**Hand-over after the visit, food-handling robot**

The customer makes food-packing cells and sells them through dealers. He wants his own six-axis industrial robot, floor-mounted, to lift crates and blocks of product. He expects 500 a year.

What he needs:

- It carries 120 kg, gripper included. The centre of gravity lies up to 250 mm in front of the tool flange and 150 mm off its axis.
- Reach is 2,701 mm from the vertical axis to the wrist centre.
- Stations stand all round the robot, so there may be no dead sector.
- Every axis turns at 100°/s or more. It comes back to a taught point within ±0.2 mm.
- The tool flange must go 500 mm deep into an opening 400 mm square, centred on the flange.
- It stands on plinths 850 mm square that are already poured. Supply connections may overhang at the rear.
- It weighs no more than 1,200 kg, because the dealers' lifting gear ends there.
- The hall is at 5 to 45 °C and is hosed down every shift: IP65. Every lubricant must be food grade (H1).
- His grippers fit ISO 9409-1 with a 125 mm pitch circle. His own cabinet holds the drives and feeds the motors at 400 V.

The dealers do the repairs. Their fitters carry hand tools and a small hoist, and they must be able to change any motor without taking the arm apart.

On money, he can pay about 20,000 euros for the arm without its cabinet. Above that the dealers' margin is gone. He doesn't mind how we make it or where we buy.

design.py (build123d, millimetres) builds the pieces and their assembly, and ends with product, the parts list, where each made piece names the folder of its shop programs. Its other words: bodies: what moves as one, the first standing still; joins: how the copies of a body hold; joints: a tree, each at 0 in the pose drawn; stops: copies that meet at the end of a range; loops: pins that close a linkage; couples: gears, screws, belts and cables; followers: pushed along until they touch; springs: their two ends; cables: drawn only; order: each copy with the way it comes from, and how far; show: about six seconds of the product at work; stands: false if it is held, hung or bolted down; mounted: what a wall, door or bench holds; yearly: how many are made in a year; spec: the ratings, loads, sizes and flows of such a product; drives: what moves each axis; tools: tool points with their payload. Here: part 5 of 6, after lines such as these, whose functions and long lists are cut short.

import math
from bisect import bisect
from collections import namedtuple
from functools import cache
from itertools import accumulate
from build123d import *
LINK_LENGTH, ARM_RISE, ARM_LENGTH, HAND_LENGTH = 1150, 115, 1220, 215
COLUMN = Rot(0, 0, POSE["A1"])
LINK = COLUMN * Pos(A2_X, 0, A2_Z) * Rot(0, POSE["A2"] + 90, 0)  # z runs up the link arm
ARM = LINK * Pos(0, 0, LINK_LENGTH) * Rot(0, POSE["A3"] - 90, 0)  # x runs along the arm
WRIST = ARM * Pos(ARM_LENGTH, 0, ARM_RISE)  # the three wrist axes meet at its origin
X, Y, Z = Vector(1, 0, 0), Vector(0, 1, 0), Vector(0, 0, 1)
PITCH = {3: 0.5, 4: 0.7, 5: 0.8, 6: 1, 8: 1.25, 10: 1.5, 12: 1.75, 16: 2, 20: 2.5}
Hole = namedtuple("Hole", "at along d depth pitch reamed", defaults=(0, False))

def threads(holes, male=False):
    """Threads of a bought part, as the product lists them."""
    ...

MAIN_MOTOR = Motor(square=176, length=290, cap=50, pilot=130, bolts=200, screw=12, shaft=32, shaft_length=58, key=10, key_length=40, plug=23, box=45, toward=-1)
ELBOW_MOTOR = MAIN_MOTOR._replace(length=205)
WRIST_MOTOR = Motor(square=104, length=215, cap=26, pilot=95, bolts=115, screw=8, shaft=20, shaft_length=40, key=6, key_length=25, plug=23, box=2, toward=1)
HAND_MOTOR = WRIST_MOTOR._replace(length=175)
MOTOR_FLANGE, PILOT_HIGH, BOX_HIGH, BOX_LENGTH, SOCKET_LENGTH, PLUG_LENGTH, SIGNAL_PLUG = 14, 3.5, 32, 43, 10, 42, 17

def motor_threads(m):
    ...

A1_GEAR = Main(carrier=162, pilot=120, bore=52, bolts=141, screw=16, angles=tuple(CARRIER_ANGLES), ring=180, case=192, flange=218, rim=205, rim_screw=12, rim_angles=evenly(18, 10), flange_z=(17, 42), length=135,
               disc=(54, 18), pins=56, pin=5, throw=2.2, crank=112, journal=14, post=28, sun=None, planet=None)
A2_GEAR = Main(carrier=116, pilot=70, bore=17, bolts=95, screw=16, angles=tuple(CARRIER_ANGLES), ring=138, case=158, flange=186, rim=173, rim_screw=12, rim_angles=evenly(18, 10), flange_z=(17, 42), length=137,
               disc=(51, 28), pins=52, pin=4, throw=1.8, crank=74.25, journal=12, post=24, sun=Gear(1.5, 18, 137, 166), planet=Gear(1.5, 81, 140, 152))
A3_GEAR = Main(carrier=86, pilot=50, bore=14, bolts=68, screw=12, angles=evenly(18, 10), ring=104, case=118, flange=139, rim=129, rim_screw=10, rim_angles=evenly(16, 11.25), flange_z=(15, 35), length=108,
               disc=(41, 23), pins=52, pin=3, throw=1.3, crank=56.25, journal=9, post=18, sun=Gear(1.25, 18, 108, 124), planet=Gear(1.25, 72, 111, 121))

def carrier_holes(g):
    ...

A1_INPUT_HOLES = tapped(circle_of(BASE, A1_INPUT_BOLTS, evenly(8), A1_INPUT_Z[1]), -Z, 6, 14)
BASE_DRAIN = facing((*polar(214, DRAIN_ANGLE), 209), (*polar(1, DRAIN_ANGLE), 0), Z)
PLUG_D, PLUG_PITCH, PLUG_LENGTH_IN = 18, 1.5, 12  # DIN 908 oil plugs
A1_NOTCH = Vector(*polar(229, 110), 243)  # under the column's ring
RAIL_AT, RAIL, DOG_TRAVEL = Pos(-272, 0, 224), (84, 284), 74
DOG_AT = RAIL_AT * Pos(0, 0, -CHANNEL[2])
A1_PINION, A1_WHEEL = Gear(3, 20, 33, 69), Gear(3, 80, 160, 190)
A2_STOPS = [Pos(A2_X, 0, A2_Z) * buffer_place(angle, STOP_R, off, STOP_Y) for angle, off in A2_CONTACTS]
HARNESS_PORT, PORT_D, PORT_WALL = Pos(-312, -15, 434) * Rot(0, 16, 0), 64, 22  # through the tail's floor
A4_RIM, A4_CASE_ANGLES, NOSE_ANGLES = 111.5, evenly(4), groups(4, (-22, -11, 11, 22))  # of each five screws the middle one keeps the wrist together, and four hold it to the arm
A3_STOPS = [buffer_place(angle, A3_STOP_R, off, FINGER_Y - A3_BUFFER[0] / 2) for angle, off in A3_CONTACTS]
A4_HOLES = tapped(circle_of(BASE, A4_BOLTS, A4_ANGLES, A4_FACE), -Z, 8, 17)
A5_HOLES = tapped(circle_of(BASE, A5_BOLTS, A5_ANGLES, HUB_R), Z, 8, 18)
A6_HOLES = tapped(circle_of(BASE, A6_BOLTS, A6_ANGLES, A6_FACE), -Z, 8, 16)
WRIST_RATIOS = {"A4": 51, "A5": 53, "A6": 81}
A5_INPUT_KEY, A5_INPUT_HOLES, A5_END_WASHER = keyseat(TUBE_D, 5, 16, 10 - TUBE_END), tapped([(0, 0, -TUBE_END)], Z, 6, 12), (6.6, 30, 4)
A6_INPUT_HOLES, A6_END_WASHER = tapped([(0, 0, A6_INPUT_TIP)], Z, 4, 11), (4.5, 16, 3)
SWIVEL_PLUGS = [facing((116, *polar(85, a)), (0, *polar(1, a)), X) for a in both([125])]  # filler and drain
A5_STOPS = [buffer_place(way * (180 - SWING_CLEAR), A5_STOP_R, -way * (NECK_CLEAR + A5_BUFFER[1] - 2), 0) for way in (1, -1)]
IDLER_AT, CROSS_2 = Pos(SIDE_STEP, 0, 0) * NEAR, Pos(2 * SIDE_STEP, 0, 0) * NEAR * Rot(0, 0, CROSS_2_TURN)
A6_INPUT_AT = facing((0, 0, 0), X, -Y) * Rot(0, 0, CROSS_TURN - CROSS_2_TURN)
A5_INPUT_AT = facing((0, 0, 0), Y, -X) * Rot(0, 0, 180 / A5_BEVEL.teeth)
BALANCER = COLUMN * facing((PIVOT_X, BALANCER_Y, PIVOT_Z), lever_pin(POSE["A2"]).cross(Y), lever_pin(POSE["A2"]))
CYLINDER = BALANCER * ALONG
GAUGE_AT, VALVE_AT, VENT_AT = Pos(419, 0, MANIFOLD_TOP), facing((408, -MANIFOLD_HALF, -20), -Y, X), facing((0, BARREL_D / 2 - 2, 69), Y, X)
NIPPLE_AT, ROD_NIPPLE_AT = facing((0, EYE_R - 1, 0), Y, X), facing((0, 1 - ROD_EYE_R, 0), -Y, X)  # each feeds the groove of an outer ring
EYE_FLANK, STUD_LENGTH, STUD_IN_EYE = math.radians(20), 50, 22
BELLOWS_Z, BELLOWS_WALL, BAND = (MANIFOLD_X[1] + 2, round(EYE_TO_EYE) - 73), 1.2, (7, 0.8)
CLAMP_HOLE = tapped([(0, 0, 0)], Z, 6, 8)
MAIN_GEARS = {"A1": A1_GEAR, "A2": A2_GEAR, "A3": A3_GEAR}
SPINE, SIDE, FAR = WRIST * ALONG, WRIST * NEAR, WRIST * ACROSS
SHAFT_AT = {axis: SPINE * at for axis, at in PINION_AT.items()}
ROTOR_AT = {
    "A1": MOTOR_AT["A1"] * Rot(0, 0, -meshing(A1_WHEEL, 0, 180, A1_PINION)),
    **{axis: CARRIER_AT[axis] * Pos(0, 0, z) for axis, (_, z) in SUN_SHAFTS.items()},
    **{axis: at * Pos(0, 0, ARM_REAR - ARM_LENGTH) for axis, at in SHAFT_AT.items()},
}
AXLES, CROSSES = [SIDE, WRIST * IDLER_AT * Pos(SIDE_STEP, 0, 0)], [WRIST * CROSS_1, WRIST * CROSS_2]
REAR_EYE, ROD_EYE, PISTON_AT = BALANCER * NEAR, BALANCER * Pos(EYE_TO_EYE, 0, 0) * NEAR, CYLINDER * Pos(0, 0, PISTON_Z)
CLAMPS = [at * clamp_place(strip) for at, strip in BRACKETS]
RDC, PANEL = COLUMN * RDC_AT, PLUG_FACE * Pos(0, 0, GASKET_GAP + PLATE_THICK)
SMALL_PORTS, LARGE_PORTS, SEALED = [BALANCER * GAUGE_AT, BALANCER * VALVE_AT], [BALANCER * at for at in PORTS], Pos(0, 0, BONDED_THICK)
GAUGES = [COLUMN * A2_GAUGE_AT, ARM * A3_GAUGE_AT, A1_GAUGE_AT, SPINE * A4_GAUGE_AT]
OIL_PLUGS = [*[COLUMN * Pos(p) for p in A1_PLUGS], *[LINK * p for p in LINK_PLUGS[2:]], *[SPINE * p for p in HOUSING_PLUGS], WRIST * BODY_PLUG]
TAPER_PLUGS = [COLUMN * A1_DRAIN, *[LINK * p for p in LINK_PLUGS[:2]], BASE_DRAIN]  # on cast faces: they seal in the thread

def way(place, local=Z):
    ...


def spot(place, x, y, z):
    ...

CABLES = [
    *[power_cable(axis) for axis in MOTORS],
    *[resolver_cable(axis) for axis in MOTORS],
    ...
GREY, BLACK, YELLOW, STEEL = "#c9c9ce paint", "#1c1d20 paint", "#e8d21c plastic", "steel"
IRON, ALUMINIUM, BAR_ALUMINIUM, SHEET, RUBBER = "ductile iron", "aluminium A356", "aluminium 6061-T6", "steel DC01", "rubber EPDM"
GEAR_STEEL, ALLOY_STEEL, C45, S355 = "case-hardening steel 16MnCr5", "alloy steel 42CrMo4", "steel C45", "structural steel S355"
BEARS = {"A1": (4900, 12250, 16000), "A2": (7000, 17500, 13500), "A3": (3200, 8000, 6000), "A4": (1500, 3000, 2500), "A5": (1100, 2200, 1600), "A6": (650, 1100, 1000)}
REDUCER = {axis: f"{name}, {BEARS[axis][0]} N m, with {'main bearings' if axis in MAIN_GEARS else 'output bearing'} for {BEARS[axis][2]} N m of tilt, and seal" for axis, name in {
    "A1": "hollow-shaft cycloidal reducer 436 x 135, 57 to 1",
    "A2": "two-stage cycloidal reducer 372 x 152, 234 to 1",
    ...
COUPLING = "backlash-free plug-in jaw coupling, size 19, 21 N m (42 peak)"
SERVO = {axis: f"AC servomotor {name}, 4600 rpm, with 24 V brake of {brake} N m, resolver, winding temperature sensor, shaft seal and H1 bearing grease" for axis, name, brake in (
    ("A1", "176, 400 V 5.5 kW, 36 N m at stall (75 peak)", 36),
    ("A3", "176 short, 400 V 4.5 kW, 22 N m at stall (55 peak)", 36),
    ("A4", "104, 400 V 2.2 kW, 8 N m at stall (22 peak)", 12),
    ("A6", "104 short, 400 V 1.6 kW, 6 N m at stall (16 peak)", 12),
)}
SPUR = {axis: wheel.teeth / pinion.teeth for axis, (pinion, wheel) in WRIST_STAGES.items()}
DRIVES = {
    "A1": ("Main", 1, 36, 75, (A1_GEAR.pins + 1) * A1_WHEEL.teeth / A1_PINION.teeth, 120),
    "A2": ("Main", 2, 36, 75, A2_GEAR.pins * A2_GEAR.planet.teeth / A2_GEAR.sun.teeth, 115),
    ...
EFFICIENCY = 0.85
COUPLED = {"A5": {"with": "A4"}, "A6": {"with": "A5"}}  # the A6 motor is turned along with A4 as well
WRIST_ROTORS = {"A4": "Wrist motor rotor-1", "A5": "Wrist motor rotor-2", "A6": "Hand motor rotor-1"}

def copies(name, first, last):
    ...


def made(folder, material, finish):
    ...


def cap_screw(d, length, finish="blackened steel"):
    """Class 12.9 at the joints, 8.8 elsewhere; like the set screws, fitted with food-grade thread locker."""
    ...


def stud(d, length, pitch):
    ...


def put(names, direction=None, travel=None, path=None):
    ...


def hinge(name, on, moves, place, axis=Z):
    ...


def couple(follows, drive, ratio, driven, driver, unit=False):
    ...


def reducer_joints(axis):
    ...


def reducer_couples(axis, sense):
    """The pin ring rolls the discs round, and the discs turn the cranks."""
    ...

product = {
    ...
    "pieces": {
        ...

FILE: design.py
        "Rail plate": made("rail_plate", S355, BLACK),
        "Rail plate screw": cap_screw(8, 20),
        # castings of the main axes
        "Column": made("column", IRON, GREY),
        "Link arm": made("link_arm", IRON, GREY),
        "Link earth screw": cap_screw(6, 8, "zinc steel"),
        "Arm": made("arm", ALUMINIUM, GREY),
        # A1 reducer
        "A1 reducer case": dict(bought=REDUCER["A1"], finish="blackened steel", grams=19900),
        "A1 reducer carrier": dict(bought=REDUCER["A1"], finish="blackened steel", grams=55000, threads=threads(carrier_holes(A1_GEAR))),
        "A1 reducer crank": dict(bought=REDUCER["A1"], finish="steel", grams=1200),
        "A1 reducer disc": dict(bought=REDUCER["A1"], finish="steel", grams=9800),
        "A1 reducer bearing": dict(bought=REDUCER["A1"], finish="steel", grams=3300),
        "A1 reducer seal": dict(bought=REDUCER["A1"], finish="black rubber", grams=250, material="rubber NBR"),
        "A1 case screw": cap_screw(12, 45),
        "A1 carrier screw": cap_screw(16, 55),
        "A1 case O-ring": dict(bought="ORING 379x3", material="rubber NBR"),
        "A1 carrier O-ring": dict(bought="ORING 246x3", material="rubber NBR"),
        "A1 reducer input": dict(bought=REDUCER["A1"], finish="steel", grams=3000, threads=threads(A1_INPUT_HOLES)),
        "A1 wheel": made("a1_wheel", GEAR_STEEL, STEEL),
        "A1 wheel screw": cap_screw(6, 25),
        "A1 pinion": made("a1_pinion", GEAR_STEEL, STEEL),
        "Sleeve seal": dict(bought="rotary shaft seal 100 x 120 x 12, type A, nbr", finish="black rubber", grams=91, material="rubber NBR"),
        # A2 reducer
        "A2 reducer case": dict(bought=REDUCER["A2"], finish=GREY, grams=23700),
        "A2 reducer carrier": dict(bought=REDUCER["A2"], finish="steel", grams=26700, threads=threads(carrier_holes(A2_GEAR))),
        "A2 reducer crank": dict(bought=REDUCER["A2"], finish="steel", grams=1750),
        "A2 reducer disc": dict(bought=REDUCER["A2"], finish="steel", grams=9400),
        "A2 reducer bearing": dict(bought=REDUCER["A2"], finish="steel", grams=2600),
        "A2 reducer seal": dict(bought=REDUCER["A2"], finish="black rubber", grams=200, material="rubber NBR"),
        "A2 case screw": cap_screw(12, 45, GREY),
        "A2 carrier screw": cap_screw(16, 50),
        "A2 case O-ring": dict(bought="ORING 311x3", material="rubber NBR"),
        "A2 carrier O-ring": dict(bought="ORING 146x3", material="rubber NBR"),
        "A2 sun shaft": made("a2_sun_shaft", GEAR_STEEL, STEEL),
        # A3 reducer
        "A3 reducer case": dict(bought=REDUCER["A3"], finish=GREY, grams=9900),
        "A3 reducer carrier": dict(bought=REDUCER["A3"], finish="steel", grams=10700, threads=threads(carrier_holes(A3_GEAR))),
        "A3 reducer crank": dict(bought=REDUCER["A3"], finish="steel", grams=800),
        "A3 reducer disc": dict(bought=REDUCER["A3"], finish="steel", grams=4350),
        "A3 reducer bearing": dict(bought=REDUCER["A3"], finish="steel", grams=1000),
        "A3 reducer seal": dict(bought=REDUCER["A3"], finish="black rubber", grams=120, material="rubber NBR"),
        "A3 case screw": cap_screw(10, 35, GREY),
        "A3 carrier screw": cap_screw(12, 50),
        "A3 dowel": dict(bought="slotted spring pin ISO 8752 10 x 32, heavy duty, 70.16 kN", finish="steel", grams=11.5, material="spring steel"),
        "A3 case O-ring": dict(bought="ORING 231x3", material="rubber NBR"),
        "A3 carrier O-ring": dict(bought="ORING 106x3", material="rubber NBR"),
        "A3 sun shaft": made("a3_sun_shaft", GEAR_STEEL, STEEL),
        "Set screw": dict(bought="ISO4026 M6x8", finish="blackened steel"),
        "Clamp ring": made("clamp_ring", S355, STEEL),
        "A3 motor flange": made("a3_motor_flange", C45, GREY),
        "Neck O-ring": dict(bought="ORING 57x3", material="rubber NBR"),
        "Motor flange O-ring": dict(bought="ORING 167x2", material="rubber NBR"),
        "Motor flange screw": cap_screw(8, 25),
        # motors
        "Main motor housing": dict(bought=SERVO["A1"], finish=BLACK, grams=7500, threads=threads(motor_threads(MAIN_MOTOR), True)),
        "Main motor stator": dict(bought=SERVO["A1"], finish="copper", grams=13000),
        "Main motor brake": dict(bought=SERVO["A1"], finish="steel", grams=2800),
        "Main motor resolver": dict(bought=SERVO["A1"], finish="steel", grams=250),
        "Main motor rotor": dict(bought=SERVO["A1"], finish="steel", grams=7400),
        "Elbow motor housing": dict(bought=SERVO["A3"], finish=BLACK, grams=6200, threads=threads(motor_threads(ELBOW_MOTOR), True)),
        "Elbow motor stator": dict(bought=SERVO["A3"], finish="copper", grams=7200),
        "Elbow motor brake": dict(bought=SERVO["A3"], finish="steel", grams=2400),
        "Elbow motor resolver": dict(bought=SERVO["A3"], finish="steel", grams=250),
        "Elbow motor rotor": dict(bought=SERVO["A3"], finish="steel", grams=4800),
        "Wrist motor housing": dict(bought=SERVO["A4"], finish=BLACK, grams=2400, threads=threads(motor_threads(WRIST_MOTOR), True)),
        "Wrist motor stator": dict(bought=SERVO["A4"], finish="copper", grams=2800),
        "Wrist motor brake": dict(bought=SERVO["A4"], finish="steel", grams=600),
        "Wrist motor resolver": dict(bought=SERVO["A4"], finish="steel", grams=200),
        "Wrist motor rotor": dict(bought=SERVO["A4"], finish="steel", grams=1800),
        "Hand motor housing": dict(bought=SERVO["A6"], finish=BLACK, grams=2000, threads=threads(motor_threads(HAND_MOTOR), True)),
        "Hand motor stator": dict(bought=SERVO["A6"], finish="copper", grams=1800),
        "Hand motor brake": dict(bought=SERVO["A6"], finish="steel", grams=600),
        "Hand motor resolver": dict(bought=SERVO["A6"], finish="steel", grams=200),
        "Hand motor rotor": dict(bought=SERVO["A6"], finish="steel", grams=1300),
        "Main motor O-ring": dict(bought="ORING 136x3", material="rubber NBR"),
        "Wrist motor O-ring": dict(bought="ORING 97x2", material="rubber NBR"),
        "Main motor screw": cap_screw(12, 30),
        "Wrist motor screw": cap_screw(8, 30),
        "Power plug": dict(bought="keyed power plug M23, 3 poles 30 A (60 A peak) 630 V, PE and 2 brake contacts", finish="nickel", grams=110, threads=threads([Hole(Vector(), Z, MAIN_MOTOR.plug, SOCKET_LENGTH, 1)])),
        "Resolver plug": dict(bought="keyed signal plug M17, 12 poles", finish="nickel", grams=60, threads=threads([Hole(Vector(), Z, SIGNAL_PLUG, SOCKET_LENGTH, 1)])),
        # drive shafts and input housing of the wrist
        "Drive shaft": made("drive_shaft", S355, STEEL),
        "Coupling": dict(bought=f"clamp hub, bore 20 with keyway, for {COUPLING}", finish="aluminium", grams=70),
        "Tube coupling": dict(bought=f"clamp hub, bore 24, for {COUPLING}", finish="aluminium", grams=62),
        "Coupling spider": dict(bought=f"spider, 64 Shore D, for {COUPLING}", finish="green plastic", grams=12, material="TPU"),
        "Input housing": made("input_housing", ALUMINIUM, GREY),
        "Input housing O-ring": dict(bought="ORING 205x2", material="rubber NBR"),
        "Input housing dowel": dict(bought="hardened and ground diamond dowel pin 8 m6 x 24, steel, head e7", finish="steel", grams=8),
        "Input housing screw": cap_screw(8, 180, GREY),
        "A4 pinion shaft": made("a4_pinion_shaft", GEAR_STEEL, STEEL),
        "A5 pinion shaft": made("a5_pinion_shaft", GEAR_STEEL, STEEL),
        "A6 pinion shaft": made("a6_pinion_shaft", GEAR_STEEL, STEEL),
        "Pinion key": dict(bought="parallel key DIN6885 A 6 x 6 x 20, steel C45", finish="steel"),
        "Pinion seal": dict(bought="rotary shaft seal 20 x 35 x 7, type A, nbr", finish="black rubber", grams=8, material="rubber NBR"),
        "Pinion circlip": dict(bought="circlip DIN 471, 20 x 1.2", finish="blackened spring steel", flexible=True),
        "Pinion bearing inner ring": dict(bought="BEARING 6204"),
        "Pinion bearing outer ring": dict(bought="BEARING 6204"),
        "Rear pinion bearing inner ring": dict(bought="deep groove ball bearing 6004-2RS, 20 x 42 x 12, greased for life with H1 grease", finish="steel", grams=22),
        "Rear pinion bearing outer ring": dict(bought="deep groove ball bearing 6004-2RS, 20 x 42 x 12, greased for life with H1 grease", finish="steel", grams=47),
        # A4 and the shafts through it
        "A4 reducer case": dict(bought=REDUCER["A4"], finish=GREY, grams=6300),
        "A4 reducer carrier": dict(bought=REDUCER["A4"], finish="steel", grams=10500, threads=threads(A4_HOLES)),
        "A4 reducer input": dict(bought=REDUCER["A4"], finish="steel", grams=950),
        "A4 case O-ring": dict(bought="ORING 197x3", material="rubber NBR"),
        "A4 carrier O-ring": dict(bought="ORING 126x3", material="rubber NBR"),
        "A4 case screw": cap_screw(8, 50, GREY),
        "Wrist body": made("wrist_body", IRON, GREY),
        "Zero plate": made("zero_plate", SHEET, BLACK),
        "Zero plate screw": cap_screw(4, 8),
        "Wrist body screw": cap_screw(8, 40, GREY),
        "A4 wheel": made("a4_wheel", GEAR_STEEL, STEEL),
        "A4 wheel circlip": dict(bought="circlip DIN 471, 50 x 2", finish="blackened spring steel", flexible=True),
        "A5 wheel": made("a5_wheel", GEAR_STEEL, STEEL),
        "A6 wheel": made("a6_wheel", GEAR_STEEL, STEEL),
        "A5 tube": made("a5_tube", ALLOY_STEEL, STEEL),
        "Tube key": dict(bought="parallel key DIN6885 A 5 x 5 x 16, steel C45", finish="steel"),
        "Rear tube bearing inner ring": dict(bought="BEARING 6805"),
        "Rear tube bearing outer ring": dict(bought="BEARING 6805"),
        "Front tube bearing inner ring": dict(bought="BEARING 6005"),
        "Front tube bearing outer ring": dict(bought="BEARING 6005"),
        "Needle bearing": dict(bought="drawn cup needle bearing HK1210, 12 x 16 x 10", finish="steel", grams=5),
        "A6 shaft": made("a6_shaft", ALLOY_STEEL, STEEL),
        "Thrust washer": dict(bought="PTFE-lined bronze thrust washer 12 x 24 x 1.5", finish="bronze", grams=4),
        "Long key": dict(bought="parallel key DIN6885 A 4 x 4 x 16, steel C45", finish="steel"),
        "Side gear key": dict(bought="parallel key DIN6885 A 5 x 5 x 16, steel C45", finish="steel"),
        "Short key": dict(bought="parallel key DIN6885 A 4 x 4 x 10, steel C45", finish="steel"),
        "End cap": dict(bought="sealing end cap 72 x 9, nbr on steel", finish="black rubber", grams=35, material="rubber NBR"),
        # A5
        "A5 mitre gear": dict(bought="straight mitre gear, module 2.5, 26 teeth, bore 25 with keyway, case-hardened and ground", finish="steel", grams=240),
        "A5 shim": dict(bought="shim ring 25 x 35 x 0.5, steel, DIN 988", finish="steel", grams=1.8),
        "A5 reducer case": dict(bought=REDUCER["A5"], finish=GREY, grams=4100),
        "A5 reducer carrier": dict(bought=REDUCER["A5"], finish="steel", grams=6200, threads=threads(A5_HOLES)),
        "A5 reducer input": dict(bought=REDUCER["A5"], finish="steel", grams=480, threads=threads(A5_INPUT_HOLES)),
        "A5 gear washer": dict(bought="shaft end washer 6.6 x 30 x 4, hardened steel", finish="blackened steel", grams=21),
        "A5 gear screw": cap_screw(6, 16),
        "A5 carrier O-ring": dict(bought="ORING 90x3", material="rubber NBR"),
        "A5 carrier screw": cap_screw(8, 35, GREY),
        "Swivel housing": made("swivel_housing", ALUMINIUM, GREY),
        "A5 cap": made("a5_cap", BAR_ALUMINIUM, GREY),
        "A5 case screw": cap_screw(6, 30, GREY),
        "Swivel bearing inner ring": dict(bought="deep groove ball bearing 6809-2RS, 45 x 58 x 7, with H1 grease", finish="steel", grams=14),
        "Swivel bearing outer ring": dict(bought="deep groove ball bearing 6809-2RS, 45 x 58 x 7, with H1 grease", finish="steel", grams=26),
        "Swivel seal": dict(bought="rotary shaft seal 45 x 58 x 5, type A, nbr", finish="black rubber", grams=11, material="rubber NBR"),
        # A6
        "A6 driving mitre gear": dict(bought="straight mitre gear, module 2, 20 teeth, bore 12 with keyway, short hub, case-hardened and ground", finish="steel", grams=62),
        "A6 mitre gear": dict(bought="straight mitre gear, module 2, 20 teeth, bore 12 with keyway, case-hardened and ground", finish="steel", grams=72),
        "Axle sleeve": made("axle_sleeve", C45, STEEL),
        "Axle O-ring": dict(bought="ORING 42x2", material="rubber NBR"),
        "Axle screw": cap_screw(4, 12),
        "Cross bearing inner ring": dict(bought="angular contact ball bearing 7202 B, 15 x 35 x 11", finish="steel", grams=14),
        "Cross bearing outer ring": dict(bought="angular contact ball bearing 7202 B, 15 x 35 x 11", finish="steel", grams=31),
        "Cross shaft": made("cross_shaft", ALLOY_STEEL, STEEL),
        "Cross shaft shim": dict(bought="shim ring 15 x 21 x 0.5, steel, DIN 988", finish="steel", grams=0.7),
        "Bearing spacer": made("bearing_spacer", C45, STEEL),
        "Side gear": made("side_gear", GEAR_STEEL, STEEL),
        "Side gear washer": dict(bought="shaft end washer 6.6 x 22 x 3, hardened steel", finish="blackened steel", grams=8),
        "Side gear screw": cap_screw(6, 16),
        "Idler pin": made("idler_pin", ALLOY_STEEL, STEEL),
        "Idler": made("idler", GEAR_STEEL, STEEL),
        "Idler bearing inner ring": dict(bought="BEARING 6201"),
        "Idler bearing outer ring": dict(bought="BEARING 6201"),
        "Idler circlip": dict(bought="circlip DIN 471, 12 x 1", finish="blackened spring steel", flexible=True),
        "Side cover gasket": made("side_cover_gasket", "rubber NBR", "black rubber"),
        "Side cover": made("side_cover", ALUMINIUM, GREY),
        "Side cover screw": cap_screw(5, 20),
        "A6 reducer case": dict(bought=REDUCER["A6"], finish=GREY, grams=4800),
        "A6 reducer carrier": dict(bought=REDUCER["A6"], finish="steel", grams=2900, threads=threads(A6_HOLES)),
        "A6 reducer input": dict(bought=REDUCER["A6"], finish="steel", grams=130, threads=threads(A6_INPUT_HOLES)),
        "A6 gear washer": dict(bought="shaft end washer 4.5 x 16 x 3, hardened steel", finish="blackened steel", grams=4),
        "A6 input key": dict(bought="parallel key DIN6885 A 4 x 4 x 12, steel C45", finish="steel"),
        "A6 gear screw": cap_screw(4, 12),
        "A6 case O-ring": dict(bought="ORING 122x3", material="rubber NBR"),
        "A6 shim": dict(bought="shim ring 12 x 18 x 0.5, steel, DIN 988", finish="steel", grams=0.6),
        "A6 case screw": cap_screw(6, 45, GREY),
        "A6 dowel": dict(bought="hardened and ground diamond dowel pin 6 m6 x 20, steel, head e7", finish="steel", grams=4),
        "Tool flange": made("tool_flange", ALLOY_STEEL, "nickel"),
        "Tool flange screw": cap_screw(8, 25),
        # counterbalance
        "Rear eye": made("rear_eye", S355, BLACK),
        "Barrel cap": made("barrel_cap", S355, BLACK),
        "Barrel": made("barrel", S355, BLACK),
        "Manifold": made("manifold", S355, BLACK),
        "Gland": made("gland", IRON, STEEL),
        "Gland O-ring": dict(bought="ORING 59x3", material="rubber NBR"),
        "Rod seal": dict(bought="hydraulic rod seal 35 x 45 x 7, polyurethane u-cup, 400 bar", finish="blue rubber", grams=4.2, material="TPU"),
        "Gland screw": cap_screw(10, 35),
        "Piston": made("piston", IRON, STEEL),
        "Piston seal": dict(bought="hydraulic rod seal 50 x 60 x 7, polyurethane u-cup, 400 bar", finish="blue rubber", grams=5.8, material="TPU"),
        "Piston O-ring": dict(bought="ORING 34x3", material="rubber NBR"),
        "Piston screw": cap_screw(20, 50),
        "Piston rod": made("piston_rod", S355, "chrome"),
        "Rod eye": made("rod_eye", S355, BLACK),
        "Rod stud": dict(bought="socket stud DIN 913 M20x1.5 x 50, class 10.9", finish="blackened steel", grams=115, threads=stud(20, STUD_LENGTH, 1.5)),
        "Eye washer": dict(bought="polymer thrust washer 40.5 x 66 x 2, or 1.5, 2.5 or 3 thick to suit", finish="black plastic", grams=6, material="acetal (POM)"),
        "Bellows": dict(bought="rod bellows 104 / 35, 6 folds, 60 to 300 long, vented, nbr", finish="black rubber", grams=160, material="rubber NBR"),
        "Gland band": dict(bought="ear clamp 110, band 7 x 0.8, stainless", finish="blackened steel", grams=15),
        "Rod band": dict(bought="ear clamp 41, band 7 x 0.8, stainless", finish="blackened steel", grams=5.5),
        "Eye bearing inner ring": dict(bought="needle roller bearing NA6908 UU with inner ring, sealed on both sides, 40 x 62 x 41, with H1 grease", finish="steel", grams=130),
        "Eye bearing outer ring": dict(bought="needle roller bearing NA6908 UU with inner ring, sealed on both sides, 40 x 62 x 41, with H1 grease", finish="steel", grams=260),
        "Port seal ring": dict(bought="bonded seal M18, 18.7 x 26 x 1.5, nitrile, 400 bar", finish="zinc steel", grams=2.04),
        "Port seal lip": dict(bought="bonded seal M18, 18.7 x 26 x 1.5, nitrile, 400 bar", finish="black rubber", grams=0.16, material="rubber NBR"),
        "Bonded seal ring": dict(bought="bonded seal M12, 12.7 x 18 x 1.5, nitrile, 400 bar", finish="zinc steel", grams=1.02),
        "Bonded seal lip": dict(bought="bonded seal M12, 12.7 x 18 x 1.5, nitrile, 400 bar", finish="black rubber", grams=0.08, material="rubber NBR"),
        "Accumulator": dict(bought="diaphragm accumulator 0.75 litre, 330 bar, nitrogen at 100 bar, M18x1.5", finish=BLACK, grams=4000, material="steel", threads=stud(18, 14, 1.5)),
        "Pressure gauge": dict(bought="pressure gauge 63, 0 to 400 bar, M12x1.5", finish="stainless steel", grams=180, threads=stud(12, 12, 1.5)),
        "Gauge dial": dict(bought="pressure gauge 63, 0 to 400 bar, M12x1.5", finish="white paint", grams=10),
        "Filling valve": dict(bought="filling coupling M12x1.5 with check valve and cap, 400 bar", finish=YELLOW, grams=50, threads=stud(12, 12, 1.5)),
        "Breather": dict(bought="breather valve M8x1 with cap", finish=YELLOW, grams=20, threads=stud(8, 8, 1)),
        "Pivot pin": made("pivot_pin", ALLOY_STEEL, STEEL),
        "Pivot plate": made("pivot_plate", C45, BLACK),
        "Pivot plate screw": cap_screw(10, 30, "zinc steel"),
        "Lever pin": made("lever_pin", ALLOY_STEEL, STEEL),
        "Lever plate": made("lever_plate", S355, BLACK),
        "Lever pin screw": cap_screw(8, 20, "zinc steel"),
        "Grease nipple": dict(bought="grease nipple DIN 71412 A M6x1", finish="zinc steel", grams=4, threads=stud(6, 5.5, 1)),
        "Flush nipple": dict(bought="flush grease nipple DIN 3405 A M6x1", finish="zinc steel", grams=2, threads=stud(6, 5.5, 1)),
        # resolver box, cable brackets and fittings
        "Resolver box": made("resolver_box", ALUMINIUM, BLACK),
        "Resolver box screw": cap_screw(6, 16),
        "Resolver board": made("resolver_board", "FR4", "green plastic"),
        "Board screw": cap_screw(3, 8, "zinc steel"),
        "Cable gland": dict(bought="EMC cable gland M16x1.5 for 5 to 9 mm, nickel-plated brass, with a contact spring for the screen", finish="nickel", grams=22, threads=stud(16, 8, 1.5)),
        "Resolver box gasket": made("resolver_box_gasket", RUBBER, "black rubber"),
        "Resolver box lid": made("resolver_box_lid", ALUMINIUM, BLACK),
        "Resolver lid screw": cap_screw(4, 30),
        "Ring bracket": made("ring_bracket", S355, BLACK),
        "Tail bracket": made("tail_bracket", S355, BLACK),
        "Arm bracket": made("arm_bracket", S355, BLACK),
        "Plug bracket": made("plug_bracket", S355, BLACK),
        "Base bracket": made("base_bracket", S355, BLACK),
        "Deck bracket": made("deck_bracket", S355, BLACK),
        "Bracket screw": cap_screw(8, 16, "zinc steel"),
        "Cable clamp": dict(bought="hinged cable bundle clamp 42, polyamide, with rubber liner and M6 insert", finish="black plastic", grams=25, threads=threads(CLAMP_HOLE)),
        "Base cable clamp": dict(bought="hinged cable bundle clamp 56, polyamide, with rubber liner and M6 insert", finish="black plastic", grams=32, threads=threads(CLAMP_HOLE)),
        "Clamp screw": cap_screw(6, 12, "zinc steel"),
        "Link clamp screw": cap_screw(6, 70, GREY),
        "Grommet": dict(bought="rubber grommet for a 64 hole in a 22 wall, bore 56, split, epdm", finish="black rubber", grams=38, material=RUBBER),
        "Cable tie": dict(bought="cable tie 200 x 4.8, polyamide", finish="grey plastic", grams=1.2, material="PA6", flexible=True),
        "Oil plug": dict(bought="screw plug DIN908 M18x1.5, magnetic, with bonded seal", finish=GREY, grams=30, threads=stud(PLUG_D, PLUG_LENGTH_IN, PLUG_PITCH)),
        "Taper plug": dict(bought="taper screw plug DIN906 M18x1.5, magnetic", finish=GREY, grams=14, threads=stud(PLUG_D, 10, PLUG_PITCH)),
        "Swivel plug": dict(bought="taper screw plug DIN906 M10x1", finish=GREY, grams=3, threads=stud(10, 8, 1)),
        "Buffer": dict(bought="polyurethane stop buffer 48 x 30 x 36, 95 Shore A, on a steel foot with M8 stud", finish="black rubber", grams=100, threads=stud(8, 12, PITCH[8])),
        "Elbow buffer": dict(bought="polyurethane stop buffer 20 x 30 x 20, 95 Shore A, on a steel foot with M8 stud", finish="black rubber", grams=30, threads=stud(8, 12, PITCH[8])),
        "Swivel buffer": dict(bought="polyurethane stop buffer 30 x 12, 95 Shore A, with M6 stud", finish="grey rubber", grams=20, threads=stud(6, 8, PITCH[6])),
        "Gauge cartridge": dict(bought="mastering gauge cartridge M8 with sprung probe pin and cap", finish="steel", grams=12, threads=stud(8, 10, PITCH[8])),
    },
    "bodies": {
        "base": ["Base-1"],
        "dog": ["Stop dog-1"],
        "column": ["Column-1", "A1 reducer case-1", *copies("A1 reducer bearing", 1, 2), "A1 reducer seal-1", *copies("A1 case screw", 1, 18), "A1 case O-ring-1",
            "Sleeve seal-1", "A2 reducer carrier-1", *copies("A2 carrier screw", 1, 12), "A2 carrier O-ring-1", *copies("Main motor housing", 1, 2), *copies("Main motor stator", 1, 2),
            *copies("Main motor brake", 1, 2), *copies("Main motor resolver", 1, 2), *copies("Main motor O-ring", 1, 2), *copies("Main motor screw", 1, 8), *copies("Power plug", 1, 2),
            *copies("Resolver plug", 1, 2), "Eye bearing inner ring-1", "Pivot pin-1", "Pivot plate-1", *copies("Pivot plate screw", 1, 2), "Resolver box-1",
            *copies("Resolver box screw", 1, 4), "Resolver board-1", *copies("Board screw", 1, 4), *copies("Cable gland", 1, 7), "Resolver box gasket-1", "Resolver box lid-1",
            *copies("Resolver lid screw", 1, 4), "Ring bracket-1", "Tail bracket-1", *copies("Bracket screw", 1, 4), *copies("Cable clamp", 1, 2), *copies("Clamp screw", 1, 2),
            *copies("Oil plug", 1, 2), "Taper plug-1", *copies("Buffer", 1, 2), "Gauge cartridge-1", "Deck bracket-1", *copies("Bracket screw", 11, 12), "Base cable clamp-2",
            "Clamp screw-6", "Grommet-1"],
        "link": ["Link arm-1", "Link earth screw-1", "A2 reducer case-1", *copies("A2 reducer bearing", 1, 2), "A2 reducer seal-1", *copies("A2 case screw", 1, 18),
            "A2 case O-ring-1", "A3 reducer case-1", *copies("A3 reducer bearing", 1, 2), "A3 reducer seal-1", *copies("A3 case screw", 1, 16), "A3 case O-ring-1", "Eye bearing inner ring-2",
            "Lever pin-1", "Lever plate-1", *copies("Lever pin screw", 1, 4), *copies("Eye washer", 1, 2), *copies("Oil plug", 3, 4), *copies("Taper plug", 2, 3),
            *copies("Cable clamp", 5, 6), *copies("Link clamp screw", 1, 2)],
        "arm": ["Arm-1", "A3 reducer carrier-1", *copies("A3 carrier screw", 1, 18), "A3 carrier O-ring-1", "Clamp ring-1", "A3 motor flange-1", "Neck O-ring-1",
            "Motor flange O-ring-1", *copies("Motor flange screw", 1, 6), "Elbow motor housing-1", "Elbow motor stator-1", "Elbow motor brake-1", "Elbow motor resolver-1",
            *copies("Wrist motor housing", 1, 2), *copies("Wrist motor stator", 1, 2), *copies("Wrist motor brake", 1, 2), *copies("Wrist motor resolver", 1, 2), "Hand motor housing-1",
            "Hand motor stator-1", "Hand motor brake-1", "Hand motor resolver-1", "Main motor O-ring-3", *copies("Wrist motor O-ring", 1, 3), *copies("Main motor screw", 9, 12),
            *copies("Wrist motor screw", 1, 12), *copies("Power plug", 3, 6), *copies("Resolver plug", 3, 6), "Input housing-1", "Input housing O-ring-1", "Input housing dowel-1",
            *copies("Input housing screw", 1, 16), *copies("Pinion seal", 1, 3), *copies("Pinion bearing outer ring", 1, 3), *copies("Rear pinion bearing outer ring", 1, 3), "A4 reducer case-1",
            "A4 case O-ring-1", *copies("A4 case screw", 1, 4), "Arm bracket-1", "Plug bracket-1", *copies("Bracket screw", 5, 8), *copies("Cable clamp", 3, 4), *copies("Clamp screw", 3, 4),
            *copies("Oil plug", 5, 6), "Gauge cartridge-2", *copies("A3 dowel", 1, 2), *copies("Elbow buffer", 1, 2), "Cable tie-1"],
        "A1 input": ["A1 reducer input-1", "A1 wheel-1", *copies("A1 wheel screw", 1, 8)],
        "A1 rotor": ["A1 pinion-1", "Set screw-1", "Main motor rotor-1"],
        "A2 rotor": ["A2 sun shaft-1", "Set screw-2", "Main motor rotor-2"],
        "A3 rotor": ["A3 sun shaft-1", "Set screw-3", "Elbow motor rotor-1"],
        **{f"{axis} rotor": [rotor, f"Drive shaft-{k}", *(c for name in ("Coupling", "Tube coupling", "Coupling spider") for c in copies(name, 2 * k - 1, 2 * k)), f"{axis} pinion shaft-1",
            f"Pinion key-{k}", f"Pinion circlip-{k}", f"Pinion bearing inner ring-{k}", f"Rear pinion bearing inner ring-{k}"] for k, (axis, rotor) in enumerate(WRIST_ROTORS.items(), 1)},
        "wrist": ["A4 reducer carrier-1", "A4 carrier O-ring-1", "Wrist body-1", "Zero plate-1", *copies("Zero plate screw", 1, 2), *copies("Wrist body screw", 1, 16),
            "Front tube bearing outer ring-1", "End cap-1", "A5 reducer carrier-1", "A5 carrier O-ring-1", *copies("A5 carrier screw", 1, 12), "Swivel bearing outer ring-1", "Swivel seal-1",
            "Oil plug-7", "Gauge cartridge-4"],

        "A4 input": ["A4 reducer input-1", "A4 wheel-1", "A4 wheel circlip-1", "Rear tube bearing outer ring-1"],
        "A5 tube": ["A5 wheel-1", "A5 tube-1", *copies("Tube key", 1, 2), "Rear tube bearing inner ring-1", "Front tube bearing inner ring-1", *copies("Needle bearing", 1, 4),
            "A5 mitre gear-1"],
        "A6 shaft": ["A6 wheel-1", "A6 shaft-1", "Thrust washer-1", "Long key-1", "Short key-1", "A6 driving mitre gear-1"],
        **{f"cross shaft {k}": [f"Short key-{k + 1}", *copies("Cross bearing inner ring", 2 * k - 1, 2 * k),
            *(f"{name}-{k}" for name in ("Cross shaft", "A6 mitre gear", "Cross shaft shim", "Bearing spacer", "Side gear key", "Side gear", "Side gear washer", "Side gear screw"))] for k in (1, 2)},
        "A5 input": ["A5 mitre gear-2", "A5 shim-1", "Tube key-3", "A5 reducer input-1", "A5 gear washer-1", "A5 gear screw-1"],
        "swivel": ["A5 reducer case-1", "Swivel housing-1", "A5 cap-1", *copies("A5 case screw", 1, 20), "Swivel bearing inner ring-1", *copies("Axle sleeve", 1, 2),
            *copies("Axle O-ring", 1, 2), *copies("Axle screw", 1, 8), *copies("Cross bearing outer ring", 1, 4), "Idler pin-1", "Idler bearing inner ring-1", "Idler circlip-1",
            "Side cover gasket-1", "Side cover-1", *copies("Side cover screw", 1, 6), "A6 reducer case-1", "A6 case O-ring-1", *copies("A6 case screw", 1, 12), "A6 dowel-1",
            *copies("Swivel plug", 1, 2), *copies("Swivel buffer", 1, 2)],
        "A6 input": ["A6 mitre gear-3", "A6 shim-1", "A6 input key-1", "A6 reducer input-1", "A6 gear washer-1", "A6 gear screw-1"],
        "idler": ["Idler-1", "Idler bearing outer ring-1"],
        "flange": ["A6 reducer carrier-1", "A6 dowel-2", "Tool flange-1", *copies("Tool flange screw", 1, 12)],
        "cylinder": ["Rear eye-1", "Barrel cap-1", "Barrel-1", "Manifold-1", "Gland-1", "Gland O-ring-1", "Rod seal-1", *copies("Gland screw", 1, 4), "Bellows-1", "Gland band-1",
            "Eye bearing outer ring-1", *copies("Accumulator", 1, 2), "Pressure gauge-1", "Gauge dial-1", "Filling valve-1", "Breather-1", "Grease nipple-1",
            *(c for name in ("Port seal ring", "Port seal lip", "Bonded seal ring", "Bonded seal lip") for c in copies(name, 1, 2))],
        "rod": ["Piston-1", "Piston seal-1", "Piston O-ring-1", "Piston screw-1", "Piston rod-1", "Rod stud-1", "Rod eye-1", "Flush nipple-1", "Rod band-1", "Eye bearing outer ring-2"],
        **{f"{axis} {part} {k}": [f"{axis} reducer {part}-{k}"] for axis in MAIN_GEARS for part, count in (("crank", 3), ("disc", 2)) for k in range(1, count + 1)},
    },
    "joins": [
        ["Cable sleeve-1", "Base-1", "press"],
        ["Sleeve seal-1", "Column-1", "press"],
        ["Pivot pin-1", "Column-1", "press"],
        *[[buffer, "Base-1", "glue"] for buffer in copies("Dog buffer", 1, 2)],
        *[[dowel, "A3 reducer carrier-1", "press"] for dowel in copies("A3 dowel", 1, 2)],
        ["Input housing dowel-1", "Input housing-1", "press"],
        ["A6 dowel-1", "Swivel housing-1", "press"],
        ["A6 dowel-2", "Tool flange-1", "press"],
        *[[f"Coupling-{2 * k - 1}", rotor, "clamp"] for k, rotor in enumerate(WRIST_ROTORS.values(), 1)],
        *[[f"Coupling-{2 * k}", f"{axis} pinion shaft-1", "clamp"] for k, axis in enumerate(WRIST_ROTORS, 1)],
        *[[f"Tube coupling-{k}", f"Drive shaft-{(k + 1) // 2}", "clamp"] for k in range(1, 7)],
        *[[seal, "Input housing-1", "press"] for seal in copies("Pinion seal", 1, 3)],
        *[[needle, "A5 tube-1", "press"] for needle in copies("Needle bearing", 1, 4)],
        ["A5 wheel-1", "A5 tube-1", "press"],
        ["A6 wheel-1", "A6 shaft-1", "press"],
        ["A5 mitre gear-1", "A5 tube-1", "press"],
        ["A6 driving mitre gear-1", "A6 shaft-1", "press"],
        *[[f"A6 mitre gear-{k}", f"Cross shaft-{k}", "press"] for k in (1, 2)],
        ["Idler pin-1", "Swivel housing-1", "press"],
        ["Idler bearing outer ring-1", "Idler-1", "press"],
        ["Swivel bearing outer ring-1", "Wrist body-1", "press"],
        *[[outer, "Input housing-1", "press"] for outer in copies("Pinion bearing outer ring", 1, 3) + copies("Rear pinion bearing outer ring", 1, 3)],
        ["End cap-1", "Wrist body-1", "press"],
        ["Swivel seal-1", "Wrist body-1", "press"],
        ["Bellows-1", "Gland-1", "press"],  # its cuff is only stretched over the gland, and the band holds it
        ["Gland band-1", "Bellows-1", "clamp"],
        ["Eye bearing outer ring-1", "Rear eye-1", "press"],
        ["Eye bearing outer ring-2", "Rod eye-1", "press"],
        ["Rear eye-1", "Barrel cap-1", "weld"],
        ["Barrel cap-1", "Barrel-1", "weld"],
        ["Manifold-1", "Barrel-1", "weld"],
    ],
    # The ranges are the controller's. A1, A2, A3 and A5 have buffers just beyond them, for overruns at hand speed and under the drive's torque.
    # A1 to A4 are mastered by their cartridges, A5 by its zero plate and A6 by its zero lines.
    "joints": [
        hinge("A1", "base", "column", COLUMN),
        hinge("A2", "column", "link", LINK, Y),
        hinge("A3", "link", "arm", ARM, Y),
        hinge("A4", "arm", "wrist", WRIST, X),
        hinge("A5", "wrist", "swivel", WRIST, Y),
        hinge("A6", "swivel", "flange", WRIST, X),
        *[hinge(f"{axis} rotor", "column" if axis in ("A1", "A2") else "arm", f"{axis} rotor", at) for axis, at in ROTOR_AT.items()],
        *[joint for axis in MAIN_GEARS for joint in reducer_joints(axis)],
        hinge("A1 input", "column", "A1 input", COLUMN),
        hinge("A4 input", "arm", "A4 input", SPINE),
        hinge("A5 tube", "arm", "A5 tube", SPINE),
        hinge("A5 input", "wrist", "A5 input", FAR),
        hinge("A6 shaft", "arm", "A6 shaft", SPINE),
        hinge("cross shaft 1", "swivel", "cross shaft 1", CROSSES[0]),
        hinge("idler", "swivel", "idler", WRIST * IDLER_AT),
        hinge("cross shaft 2", "swivel", "cross shaft 2", CROSSES[1]),
        hinge("A6 input", "swivel", "A6 input", SPINE),
        hinge("cylinder", "column", "cylinder", REAR_EYE),
        dict(name="rod", type="slide", on="cylinder", moves="rod", at=tuple(PISTON_AT.position), axis=tuple(way(CYLINDER))),
        dict(name="dog", type="slide", on="base", moves="dog", at=tuple(DOG_AT.position), axis=tuple(Y), range=[-DOG_TRAVEL, DOG_TRAVEL]),
    ],
    "stops": [dict(joint="dog", at=way * DOG_TRAVEL, between=["Stop dog-1", f"Dog buffer-{k}"]) for k, way in ((1, 1), (2, -1))],
    "followers": [dict(joint="dog", between=["Stop dog-1", "Column-1"], pushed=True)],
    "loops": [dict(between=["rod", "link"], at=tuple(ROD_EYE.position), axis=tuple(way(ROD_EYE)))],
    "couples": [
        *reducer_couples("A1", 1),
        couple("A1 input", "A1", -A1_GEAR.pins - 1, "A1 reducer input-1", "A1 reducer carrier-1", True),
        couple("A1 rotor", "A1 input", A1_WHEEL.teeth / A1_PINION.teeth, "A1 pinion-1", "A1 wheel-1"),
        *reducer_couples("A2", -1),
        couple("A2 rotor", "A2 crank 1", -A2_GEAR.planet.teeth / A2_GEAR.sun.teeth, "A2 sun shaft-1", "A2 reducer crank-1"),
        *reducer_couples("A3", 1),
        couple("A3 rotor", "A3 crank 1", -A3_GEAR.planet.teeth / A3_GEAR.sun.teeth, "A3 sun shaft-1", "A3 reducer crank-1"),
        couple("A4 input", "A4", WRIST_RATIOS["A4"], "A4 reducer input-1", "A4 reducer carrier-1", True),
        couple("A4 rotor", "A4 input", -SPUR["A4"], "A4 pinion shaft-1", "A4 wheel-1"),
        couple("A5 input", "A5", -WRIST_RATIOS["A5"], "A5 reducer input-1", "A5 reducer case-1", True),
        couple("A5 tube", "A5 input", 1, "A5 mitre gear-1", "A5 mitre gear-2"),
        couple("A5 rotor", "A5 tube", -SPUR["A5"], "A5 pinion shaft-1", "A5 wheel-1"),
        couple("A6 input", "A6", WRIST_RATIOS["A6"], "A6 reducer input-1", "A6 reducer carrier-1", True),
        couple("cross shaft 2", "A6 input", -1, "A6 mitre gear-2", "A6 mitre gear-3"),
        couple("idler", "cross shaft 2", -1, "Idler-1", "Side gear-2"),
        couple("cross shaft 1", "idler", -1, "Side gear-1", "Idler-1"),
        couple("A6 shaft", "cross shaft 1", 1, "A6 driving mitre gear-1", "A6 mitre gear-1"),
        couple("A6 rotor", "A6 shaft", -SPUR["A6"], "A6 pinion shaft-1", "A6 wheel-1"),
    ],
    # The bellows only stretches with the rod; what pulls is the gas in the two accumulators
    "springs": [{"copy": "Bellows-1", "from": ["cylinder", spot(CYLINDER, 0, 0, BELLOWS_Z[0])], "to": ["rod", spot(CYLINDER, 0, 0, BELLOWS_Z[1])]}],
    "drives": [
        dict(joint=axis, by=[f"{motor} motor stator-{k}", f"{motor} motor rotor-{k}"], speed=speed, brake=True, **COUPLED.get(axis, {}),
             rated=min(round(rated * ratio * EFFICIENCY, -1), BEARS[axis][0]), peak=min(round(peak * ratio * EFFICIENCY, -1), BEARS[axis][1]))
        for axis, (motor, k, rated, peak, ratio, speed) in DRIVES.items()
    ],
    "tools": [{"on": "Tool flange-1", "at": spot(WRIST, HAND_LENGTH, 0, 0), "payload_kg": 120}],
    # Supply, all from the cabinet: X30 carries six servo outputs (400 V, three phases and PE; peak 56 A for A1 and A2, 41 A for A3, 17 A for A4 and A5, 12 A for A6)
    # and six 24 V brake outputs of 1 A; X31 carries 24 V, 0.5 A and the RS-485 link of the resolver board, which makes its own 15, 5 and 3.3 V. Drives, their fuses, contactors and the stop circuit stay in the cabinet.
    # Cables 1 to 6: X30 to the power plugs of A1 to A6, 4 x 4 mm2 for the main axes and 4 x 1.5 mm2 for the wrist, each with a brake pair; all drawn 12 across
    # Cables 7 to 12: J2 to J7 of the resolver board to the resolver plugs (screened pairs for 7 V of excitation, sine, cosine and winding temperature). Cable 13: X31 to J1 of the board.
    # Cables 14 to 17, earth, 10 mm2: the earth bolt to the arm, the base and the column, and the column to the link arm; their lugs are left out
    "cables": CABLES,
    "order": [
        dict(group="A1 gearing", steps=[
            put(["A1 reducer case-1", "A1 reducer carrier-1", *copies("A1 reducer crank", 1, 3), *copies("A1 reducer disc", 1, 2), *copies("A1 reducer bearing", 1, 2),
                "A1 reducer seal-1", "A1 reducer input-1"]),
            put(["A1 case O-ring-1"], Z, 100),
            put(["A1 carrier O-ring-1"], -Z, 12),
            put(["A1 wheel-1"], Z, 20),
            put(copies("A1 wheel screw", 1, 8), Z, 30),
        ]),
        dict(group="foot", steps=[
            put(["Base-1"]),
            put(["Cable sleeve-1"], Z, 40),
            put(["Taper plug-4"], way(BASE_DRAIN), 20),
            put(["Gauge cartridge-3"], path=[-Z * 30, Vector(A1_NOTCH.X, A1_NOTCH.Y) / 2]),
            put([*copies("Dog buffer", 1, 2), "Stop dog-1"], Z, 30),
            put(["Rail plate-1"], Z, 70),
            put(copies("Rail plate screw", 1, 8), Z, 30),
        ]),
        dict(group="A1", steps=[
            put(["Column-1"]),
            put(["Sleeve seal-1"], -Z, 210),
            put(["@A1 gearing"], -Z, 190),
            put(copies("A1 case screw", 1, 18), -Z, 60),
            put(["@foot"], -Z, 260),
            put(copies("A1 carrier screw", 1, 12), -Z, 70),
        ]),
        put(["@A1"]),
        put(copies("Anchor washer", 1, 4), path=[(0, 0, 45), (0, 400, 0)]),
        put(copies("Anchor washer", 5, 8), path=[(0, 0, 45), (0, -400, 0)]),
        put(copies("Anchor bolt", 1, 4), path=[(0, 0, 45), (0, 400, 0)]),
        put(copies("Anchor bolt", 5, 8), path=[(0, 0, 45), (0, -400, 0)]),
        put(copies("Oil plug", 1, 2), Z, 20),
        put(["Taper plug-1"], way(TAPER_PLUGS[0]), 20),
        put(["Grommet-1"], way(COLUMN * HARNESS_PORT), 40),
        dict(group="bracket 6", steps=[
            put(["Deck bracket-1"]),
            put(["Base cable clamp-2"], way(CLAMPS[5]), 10),
            put(["Clamp screw-6"], way(CLAMPS[5], -Z), 15),
        ]),
        put(["@bracket 6"], Z, 220),
        put(copies("Bracket screw", 11, 12), Z, 220),
        dict(group="A1 motor", steps=[
            put(["Main motor housing-1", "Main motor stator-1", "Main motor brake-1", "Main motor resolver-1", "Main motor rotor-1"]),
            put(["Main motor O-ring-1"], -Z, 70),
            put(["A1 pinion-1"], -Z, 60),
            put(["Set screw-1"], way(ROTOR_AT["A1"], Y), 12),
        ]),
        put(["@A1 motor"], Z, 300),
        put(copies("Main motor screw", 1, 4), Z, 35),
        put(copies("Buffer", 1, 1), way(COLUMN * A2_STOPS[0]), 15),
        put(copies("Buffer", 2, 2), way(COLUMN * A2_STOPS[1]), 15),
        put(["Gauge cartridge-1"], way(GAUGES[0]), 30),
        put(["Pivot pin-1"], way(LINK, -Y), 70),
        dict(group="resolver box", steps=[
            put(["Resolver box-1"]),
            put(copies("Cable gland", 1, 7), way(RDC, X), 12),
        ]),
        put(["@resolver box"], Z, 20),
        put(copies("Resolver box screw", 1, 4), Z, 120),
        put(["Resolver board-1"], Z, 100),
        put(copies("Board screw", 1, 4), Z, 100),
        put(["Resolver box gasket-1"], Z, 10),
        put(["Resolver box lid-1"], Z, 10),
        put(copies("Resolver lid screw", 1, 4), Z, 35),
        dict(group="gland", steps=[
            put(["Gland-1"]),
            put(["Rod seal-1"], way(CYLINDER, -Z), 15),
            put(["Gland O-ring-1"], way(CYLINDER, -Z), 15),
        ]),
        dict(group="piston", steps=[
            put(["Piston-1"]),
            put(["Piston seal-1"], way(CYLINDER), 35),
            put(["Piston O-ring-1"], way(CYLINDER), 15),
        ]),
        dict(group="bellows", steps=[
            put(["Bellows-1"]),
            put(["Gland band-1"], way(CYLINDER, -Z), 12),
            put(["Rod band-1"], way(CYLINDER), 12),
        ]),
        dict(group="rod", steps=[
            put(["Piston rod-1"]),
            put(["@gland"], way(CYLINDER, -Z), 340),
            put(["@piston"], way(CYLINDER, -Z), 20),
            put(["Piston screw-1"], way(CYLINDER, -Z), 60),
        ]),
        dict(group="rod eye", steps=[
            put(["Rod eye-1"]),
            put(["Eye bearing inner ring-2", "Eye bearing outer ring-2"], way(LINK, -Y), 45),
            put(["Flush nipple-1"], way(ROD_EYE * ROD_NIPPLE_AT), 10),
            put(["Rod stud-1"], way(CYLINDER, -Z), 30),
        ]),
        dict(group="counterbalance", steps=[
            put(["Barrel-1"]),
            put(["Barrel cap-1"], way(CYLINDER, -Z), 15),
            put(["Rear eye-1"], way(CYLINDER, -Z), 20),
            put(["Manifold-1"], way(CYLINDER), 20),
            put(["Eye bearing inner ring-1", "Eye bearing outer ring-1"], way(LINK, -Y), 55),
            put(["@rod"], way(CYLINDER), 260),
            put(copies("Gland screw", 1, 4), way(CYLINDER), 40),
            put(["@bellows"], way(CYLINDER), 90),
            put(["@rod eye"], way(CYLINDER), 35),
            *[put([f"Port seal ring-{k}", f"Port seal lip-{k}"], way(at), 10) for k, at in enumerate(LARGE_PORTS, 1)],
            *[put([f"Bonded seal ring-{k}", f"Bonded seal lip-{k}"], way(at), 10) for k, at in enumerate(SMALL_PORTS, 1)],
            *[put([f"Accumulator-{k}"], way(at), 20) for k, at in enumerate(LARGE_PORTS, 1)],
            put(["Pressure gauge-1", "Gauge dial-1"], way(BALANCER), 15),
            put(["Filling valve-1"], way(LINK, -Y), 15),
            put(["Breather-1"], way(CYLINDER * VENT_AT), 15),
            put(["Grease nipple-1"], way(REAR_EYE * NIPPLE_AT), 10),
        ]),
        dict(group="A2 gearing", steps=[
            put(["A2 reducer case-1", "A2 reducer carrier-1", *copies("A2 reducer crank", 1, 3), *copies("A2 reducer disc", 1, 2), *copies("A2 reducer bearing", 1, 2),
                "A2 reducer seal-1"]),
            put(["A2 case O-ring-1"], way(LINK, -Y), 110),
            put(["A2 carrier O-ring-1"], way(LINK, Y), 12),
        ]),
        dict(group="A3 gearing", steps=[
            put(["A3 reducer case-1", "A3 reducer carrier-1", *copies("A3 reducer crank", 1, 3), *copies("A3 reducer disc", 1, 2), *copies("A3 reducer bearing", 1, 2),
                "A3 reducer seal-1"]),
            put(["A3 case O-ring-1"], way(LINK, -Y), 90),
            put(["A3 carrier O-ring-1"], way(LINK, Y), 12),
        ]),
        dict(group="link arm", steps=[
            put(["Link arm-1"]),
            put(["Cable clamp-5"], path=[way(LINK, -Y) * 50, way(LINK, X) * 60, way(LINK, -Z) * 400]),
            put(["Cable clamp-6"], path=[way(LINK, -Y) * 2, way(LINK) * 200, way(LINK, -Y) * 130]),
            put(copies("Link clamp screw", 1, 2), way(LINK, Y), 80),
            put(["@A2 gearing"], way(LINK, Y), 140),
            put(copies("A2 case screw", 1, 18), way(LINK, Y), 55),
            put(["@A3 gearing"], way(LINK, Y), 115),
            put(copies("A3 case screw", 1, 16), way(LINK, Y), 45),
            put(["Taper plug-2", *copies("Oil plug", 3, 4), "Link earth screw-1"], way(LINK, -Y), 200),
            put(["Taper plug-3"], way(LINK, -X), 20),
            put(["@counterbalance"], way(CYLINDER, -Z), 140),
            put(copies("Eye washer", 1, 2), way(CYLINDER, -Y), 140),
            put(["Lever pin-1"], way(LINK, -Y), 120),
            put(["Lever plate-1"], way(LINK, -Y), 30),
            put(copies("Lever pin screw", 1, 4), way(LINK, -Y), 35),
        ]),
        put(["@link arm"], way(LINK, -Y), 120),
        put(copies("A2 carrier screw", 1, 12), way(LINK, Y), 70),
        put(["Pivot plate-1"], way(LINK, -Y), 20),
        put(copies("Pivot plate screw", 1, 2), way(LINK, -Y), 35),
        dict(group="A2 motor", steps=[
            put(["Main motor housing-2", "Main motor stator-2", "Main motor brake-2", "Main motor resolver-2", "Main motor rotor-2"]),
            put(["Main motor O-ring-2"], way(LINK, -Y), 70),
            put(["A2 sun shaft-1"], way(LINK, -Y), 60),
            put(["Set screw-2"], way(ROTOR_AT["A2"], Y), 12),
        ]),
        put(["@A2 motor"], way(LINK, Y), 400),
        put(copies("Main motor screw", 5, 8), way(LINK, Y), 35),
        put(["Arm-1"], way(LINK, Y), 130),
        put(copies("A3 dowel", 1, 2), way(LINK, Y), 130),
        *[put([f"Elbow buffer-{k}"], way(ARM * at), 15) for k, at in enumerate(A3_STOPS, 1)],
        put(["Clamp ring-1"], way(LINK, Y), 100),
        put(copies("A3 carrier screw", 1, 18), way(LINK, Y), 120),
        dict(group="motor flange", steps=[
            put(["A3 motor flange-1"]),
            put(["Neck O-ring-1"], way(LINK, -Y), 15),
            put(["Motor flange O-ring-1"], way(LINK, -Y), 95),
        ]),
        put(["@motor flange"], way(LINK, Y), 130),
        put(copies("Motor flange screw", 1, 6), way(LINK, Y), 35),
        dict(group="A3 motor", steps=[
            put(["Elbow motor housing-1", "Elbow motor stator-1", "Elbow motor brake-1", "Elbow motor resolver-1", "Elbow motor rotor-1"]),
            put(["Main motor O-ring-3"], way(LINK, -Y), 70),
            put(["A3 sun shaft-1"], way(LINK, -Y), 60),
            put(["Set screw-3"], way(ROTOR_AT["A3"], Y), 12),
        ]),
        put(["@A3 motor"], way(LINK, Y), 270),
        put(copies("Main motor screw", 9, 12), way(LINK, Y), 35),
        dict(group="input housing", steps=[
            put(["Input housing-1"]),
            put(["Input housing O-ring-1"], way(ARM, -X), 12),
            put(["Input housing dowel-1"], way(ARM, -X), 20),
            put(copies("Pinion seal", 1, 3), way(ARM, X), 110),
            put(copies("Pinion bearing inner ring", 1, 3) + copies("Pinion bearing outer ring", 1, 3), way(ARM, X), 100),
            put(["A4 pinion shaft-1", "A5 pinion shaft-1", "A6 pinion shaft-1"], way(ARM, X), 180),
            put(copies("Rear pinion bearing inner ring", 1, 3) + copies("Rear pinion bearing outer ring", 1, 3), way(ARM, -X), 70),
            put(copies("Pinion circlip", 1, 3), way(ARM, -X), 55),
            put(["Pinion key-1"], way(SHAFT_AT["A4"], X), 10),
            put(["Pinion key-2"], way(SHAFT_AT["A5"], X), 10),
            put(["Pinion key-3"], way(SHAFT_AT["A6"], X), 10),
            put(["Coupling-2", "Coupling-4", "Coupling-6"], way(ARM, -X), 30),
            put(["Oil plug-5"], way(OIL_PLUGS[4]), 20),
            put(["Oil plug-6"], way(OIL_PLUGS[5]), 20),
        ]),
        dict(group="A5 tube", steps=[
            put(["A5 tube-1"]),
            put(["Needle bearing-1"], way(ARM, -X), 60),
            put(["Needle bearing-2"], way(ARM, -X), 15),
            put(["Needle bearing-3"], way(ARM, X), 60),
            put(["Needle bearing-4"], way(ARM, X), 15),
            put(["Tube key-2"], way(SPINE, X), 10),
            put(["A5 mitre gear-1"], way(ARM, X), 30),
        ]),
        dict(group="A6 shaft", steps=[
            put(["A6 shaft-1"]),
            put(["Short key-1"], way(SPINE, X), 10),
            put(["A6 driving mitre gear-1"], way(ARM, X), 20),
            put(["Thrust washer-1"], way(ARM, -X), 445),
        ]),
        dict(group="A4 gearing", steps=[
            put(["A4 reducer case-1", "A4 reducer carrier-1", "A4 reducer input-1"]),
            put(["A4 case O-ring-1"], way(ARM, -X), 45),
            put(["A4 carrier O-ring-1"], way(ARM, X), 12),
        ]),
        dict(group="A5 gearing", steps=[
            put(["A5 reducer case-1", "A5 reducer carrier-1", "A5 reducer input-1"]),
            put(["A5 carrier O-ring-1"], way(LINK, -Y), 35),
            put(["A5 shim-1"], way(LINK, -Y), 30),
            put(["Tube key-3"], way(WRIST * A5_INPUT_AT, X), 10),
            put(["A5 mitre gear-2"], way(LINK, -Y), 30),
            put(["A5 gear washer-1"], way(LINK, -Y), 10),
            put(["A5 gear screw-1"], way(LINK, -Y), 25),
        ]),
        dict(group="A6 gearing", steps=[
            put(["A6 reducer case-1", "A6 reducer carrier-1", "A6 reducer input-1"]),
            put(["A6 case O-ring-1"], way(ARM, -X), 35),
            put(["A6 shim-1"], way(ARM, -X), 20),
            put(["A6 input key-1"], way(WRIST * A6_INPUT_AT, X), 10),
            put(["A6 mitre gear-3"], way(ARM, -X), 20),
            put(["A6 gear washer-1"], way(ARM, -X), 10),
            put(["A6 gear screw-1"], way(ARM, -X), 20),
        ]),
        dict(group="tool flange", steps=[
            put(["Tool flange-1"]),
            put(["A6 dowel-2"], way(ARM, -X), 15),
        ]),
        *[dict(group=f"cross shaft {k}", steps=[
            put([f"Cross shaft-{k}"]),
            put([f"Short key-{k + 1}"], way(at, X), 10),
            put([f"A6 mitre gear-{k}"], way(LINK, Y), 30),
            put([f"Cross shaft shim-{k}"], way(LINK, -Y), 60),
        ]) for k, at in enumerate(CROSSES, 1)],
        *[dict(group=f"axle {k}", steps=[
            put([f"Axle sleeve-{k}"]),
            put([f"Axle O-ring-{k}"], way(LINK, Y), 40),
            put([f"Cross bearing inner ring-{2 * k - 1}", f"Cross bearing outer ring-{2 * k - 1}"], way(LINK, Y), 20),
            put([f"@cross shaft {k}"], way(LINK, Y), 65),
            put([f"Bearing spacer-{k}"], way(LINK, -Y), 50),
            put([f"Cross bearing inner ring-{2 * k}", f"Cross bearing outer ring-{2 * k}"], way(LINK, -Y), 35),
        ]) for k in (1, 2)],
        dict(group="swivel housing", steps=[
            put(["Swivel housing-1"]),
            put(["A6 dowel-1"], way(ARM, X), 15),
            *[put([f"Swivel plug-{k}"], way(WRIST * at), 15) for k, at in enumerate(SWIVEL_PLUGS, 1)],
            *[put([f"Swivel buffer-{k}"], way(WRIST * at), 25) for k, at in enumerate(A5_STOPS, 1)],
        ]),
        dict(group="idler", steps=[
            put(["Idler-1"]),
            put(["Idler bearing inner ring-1", "Idler bearing outer ring-1"], way(LINK, Y), 15),
        ]),
        dict(group="wrist", steps=[
            put(["Wrist body-1"]),
            put(["Oil plug-7"], way(OIL_PLUGS[6]), 20),
            put(["Zero plate-1"], way(LINK, -Y), 10),
            put(copies("Zero plate screw", 1, 2), way(LINK, -Y), 15),
            put(["Front tube bearing inner ring-1", "Front tube bearing outer ring-1"], way(ARM, X), 110),
            put(["@A4 gearing"], way(ARM, -X), 20),
            put(copies("Wrist body screw", 1, 4), path=[way(SPINE) * 45, way(SPINE, X) * 100]),
            put(copies("Wrist body screw", 5, 8), path=[way(SPINE) * 45, way(SPINE, Y) * 100]),
            put(copies("Wrist body screw", 9, 12), path=[way(SPINE) * 45, way(SPINE, -X) * 100]),
            put(copies("Wrist body screw", 13, 16), path=[way(SPINE) * 45, way(SPINE, -Y) * 100]),
            put(["Gauge cartridge-4"], way(SPINE), 30),
            put(["A4 wheel-1"], way(ARM, -X), 25),
            put(["A4 wheel circlip-1"], way(ARM, -X), 10),
            put(["@A5 tube"], way(ARM, X), 490),
            put(["Rear tube bearing inner ring-1", "Rear tube bearing outer ring-1"], way(ARM, -X), 35),
            put(["Tube key-1"], path=[way(SPINE, X) * 4, way(ARM, -X) * 25]),
            put(["A5 wheel-1"], way(ARM, -X), 25),
            put(["@A6 shaft"], way(ARM, X), 510),
            put(["Long key-1"], way(SPINE, X), 10),
            put(["A6 wheel-1"], way(ARM, -X), 25),
            put(["End cap-1"], way(ARM, X), 50),
            put(["Swivel bearing inner ring-1", "Swivel bearing outer ring-1"], way(LINK, -Y), 20),
            put(["Swivel seal-1"], way(LINK, -Y), 15),
            put(["@swivel housing"], way(ARM, X), 200),
            put(["@A5 gearing"], way(LINK, Y), 100),
            put(copies("A5 carrier screw", 1, 6), path=[way(FAR, -Z) * 38, way(FAR, Y) * 120]),
            put(copies("A5 carrier screw", 7, 12), path=[way(FAR, -Z) * 38, way(FAR, -Y) * 120]),
            put(["A5 cap-1"], way(LINK, Y), 10),
            put(copies("A5 case screw", 1, 20), way(LINK, Y), 35),
            put(["@axle 1"], way(LINK, -Y), 80),
            put(["@axle 2"], way(LINK, -Y), 80),
            put(copies("Axle screw", 1, 8), way(LINK, -Y), 30),
            put(["@A6 gearing"], way(ARM, X), 40),
            put(copies("A6 case screw", 1, 12), way(ARM, X), 50),
            put(["Idler pin-1"], way(LINK, -Y), 30),
            put(["@idler"], way(LINK, -Y), 20),
            put(["Idler circlip-1"], way(LINK, -Y), 10),
            *[put([f"Side gear key-{k}"], way(at, X), 6) for k, at in enumerate(CROSSES, 1)],
            put(copies("Side gear", 1, 2), way(LINK, -Y), 30),
            put(copies("Side gear washer", 1, 2), way(LINK, -Y), 10),
            put(copies("Side gear screw", 1, 2), way(LINK, -Y), 25),
            put(["Side cover gasket-1"], way(LINK, -Y), 20),
            put(["Side cover-1"], way(LINK, -Y), 20),
            put(copies("Side cover screw", 1, 6), way(LINK, -Y), 30),
            put(["@tool flange"], way(ARM, X), 15),
            put(copies("Tool flange screw", 1, 12), way(ARM, X), 40),
            put(["@input housing"], way(ARM, -X), 100),
            *[put([f"A4 case screw-{k}"], path=[way(SPINE) * 55, way(SPINE * Rot(0, 0, a), X) * 100]) for k, a in enumerate(A4_CASE_ANGLES, 1)],
        ]),
        put(["@wrist"], way(ARM, X), 80),
        *[put(copies("Input housing screw", 4 * k - 3, 4 * k), path=[way(SPINE) * 185, way(SPINE * Rot(0, 0, a), X) * 100]) for k, a in enumerate(A4_CASE_ANGLES, 1)],
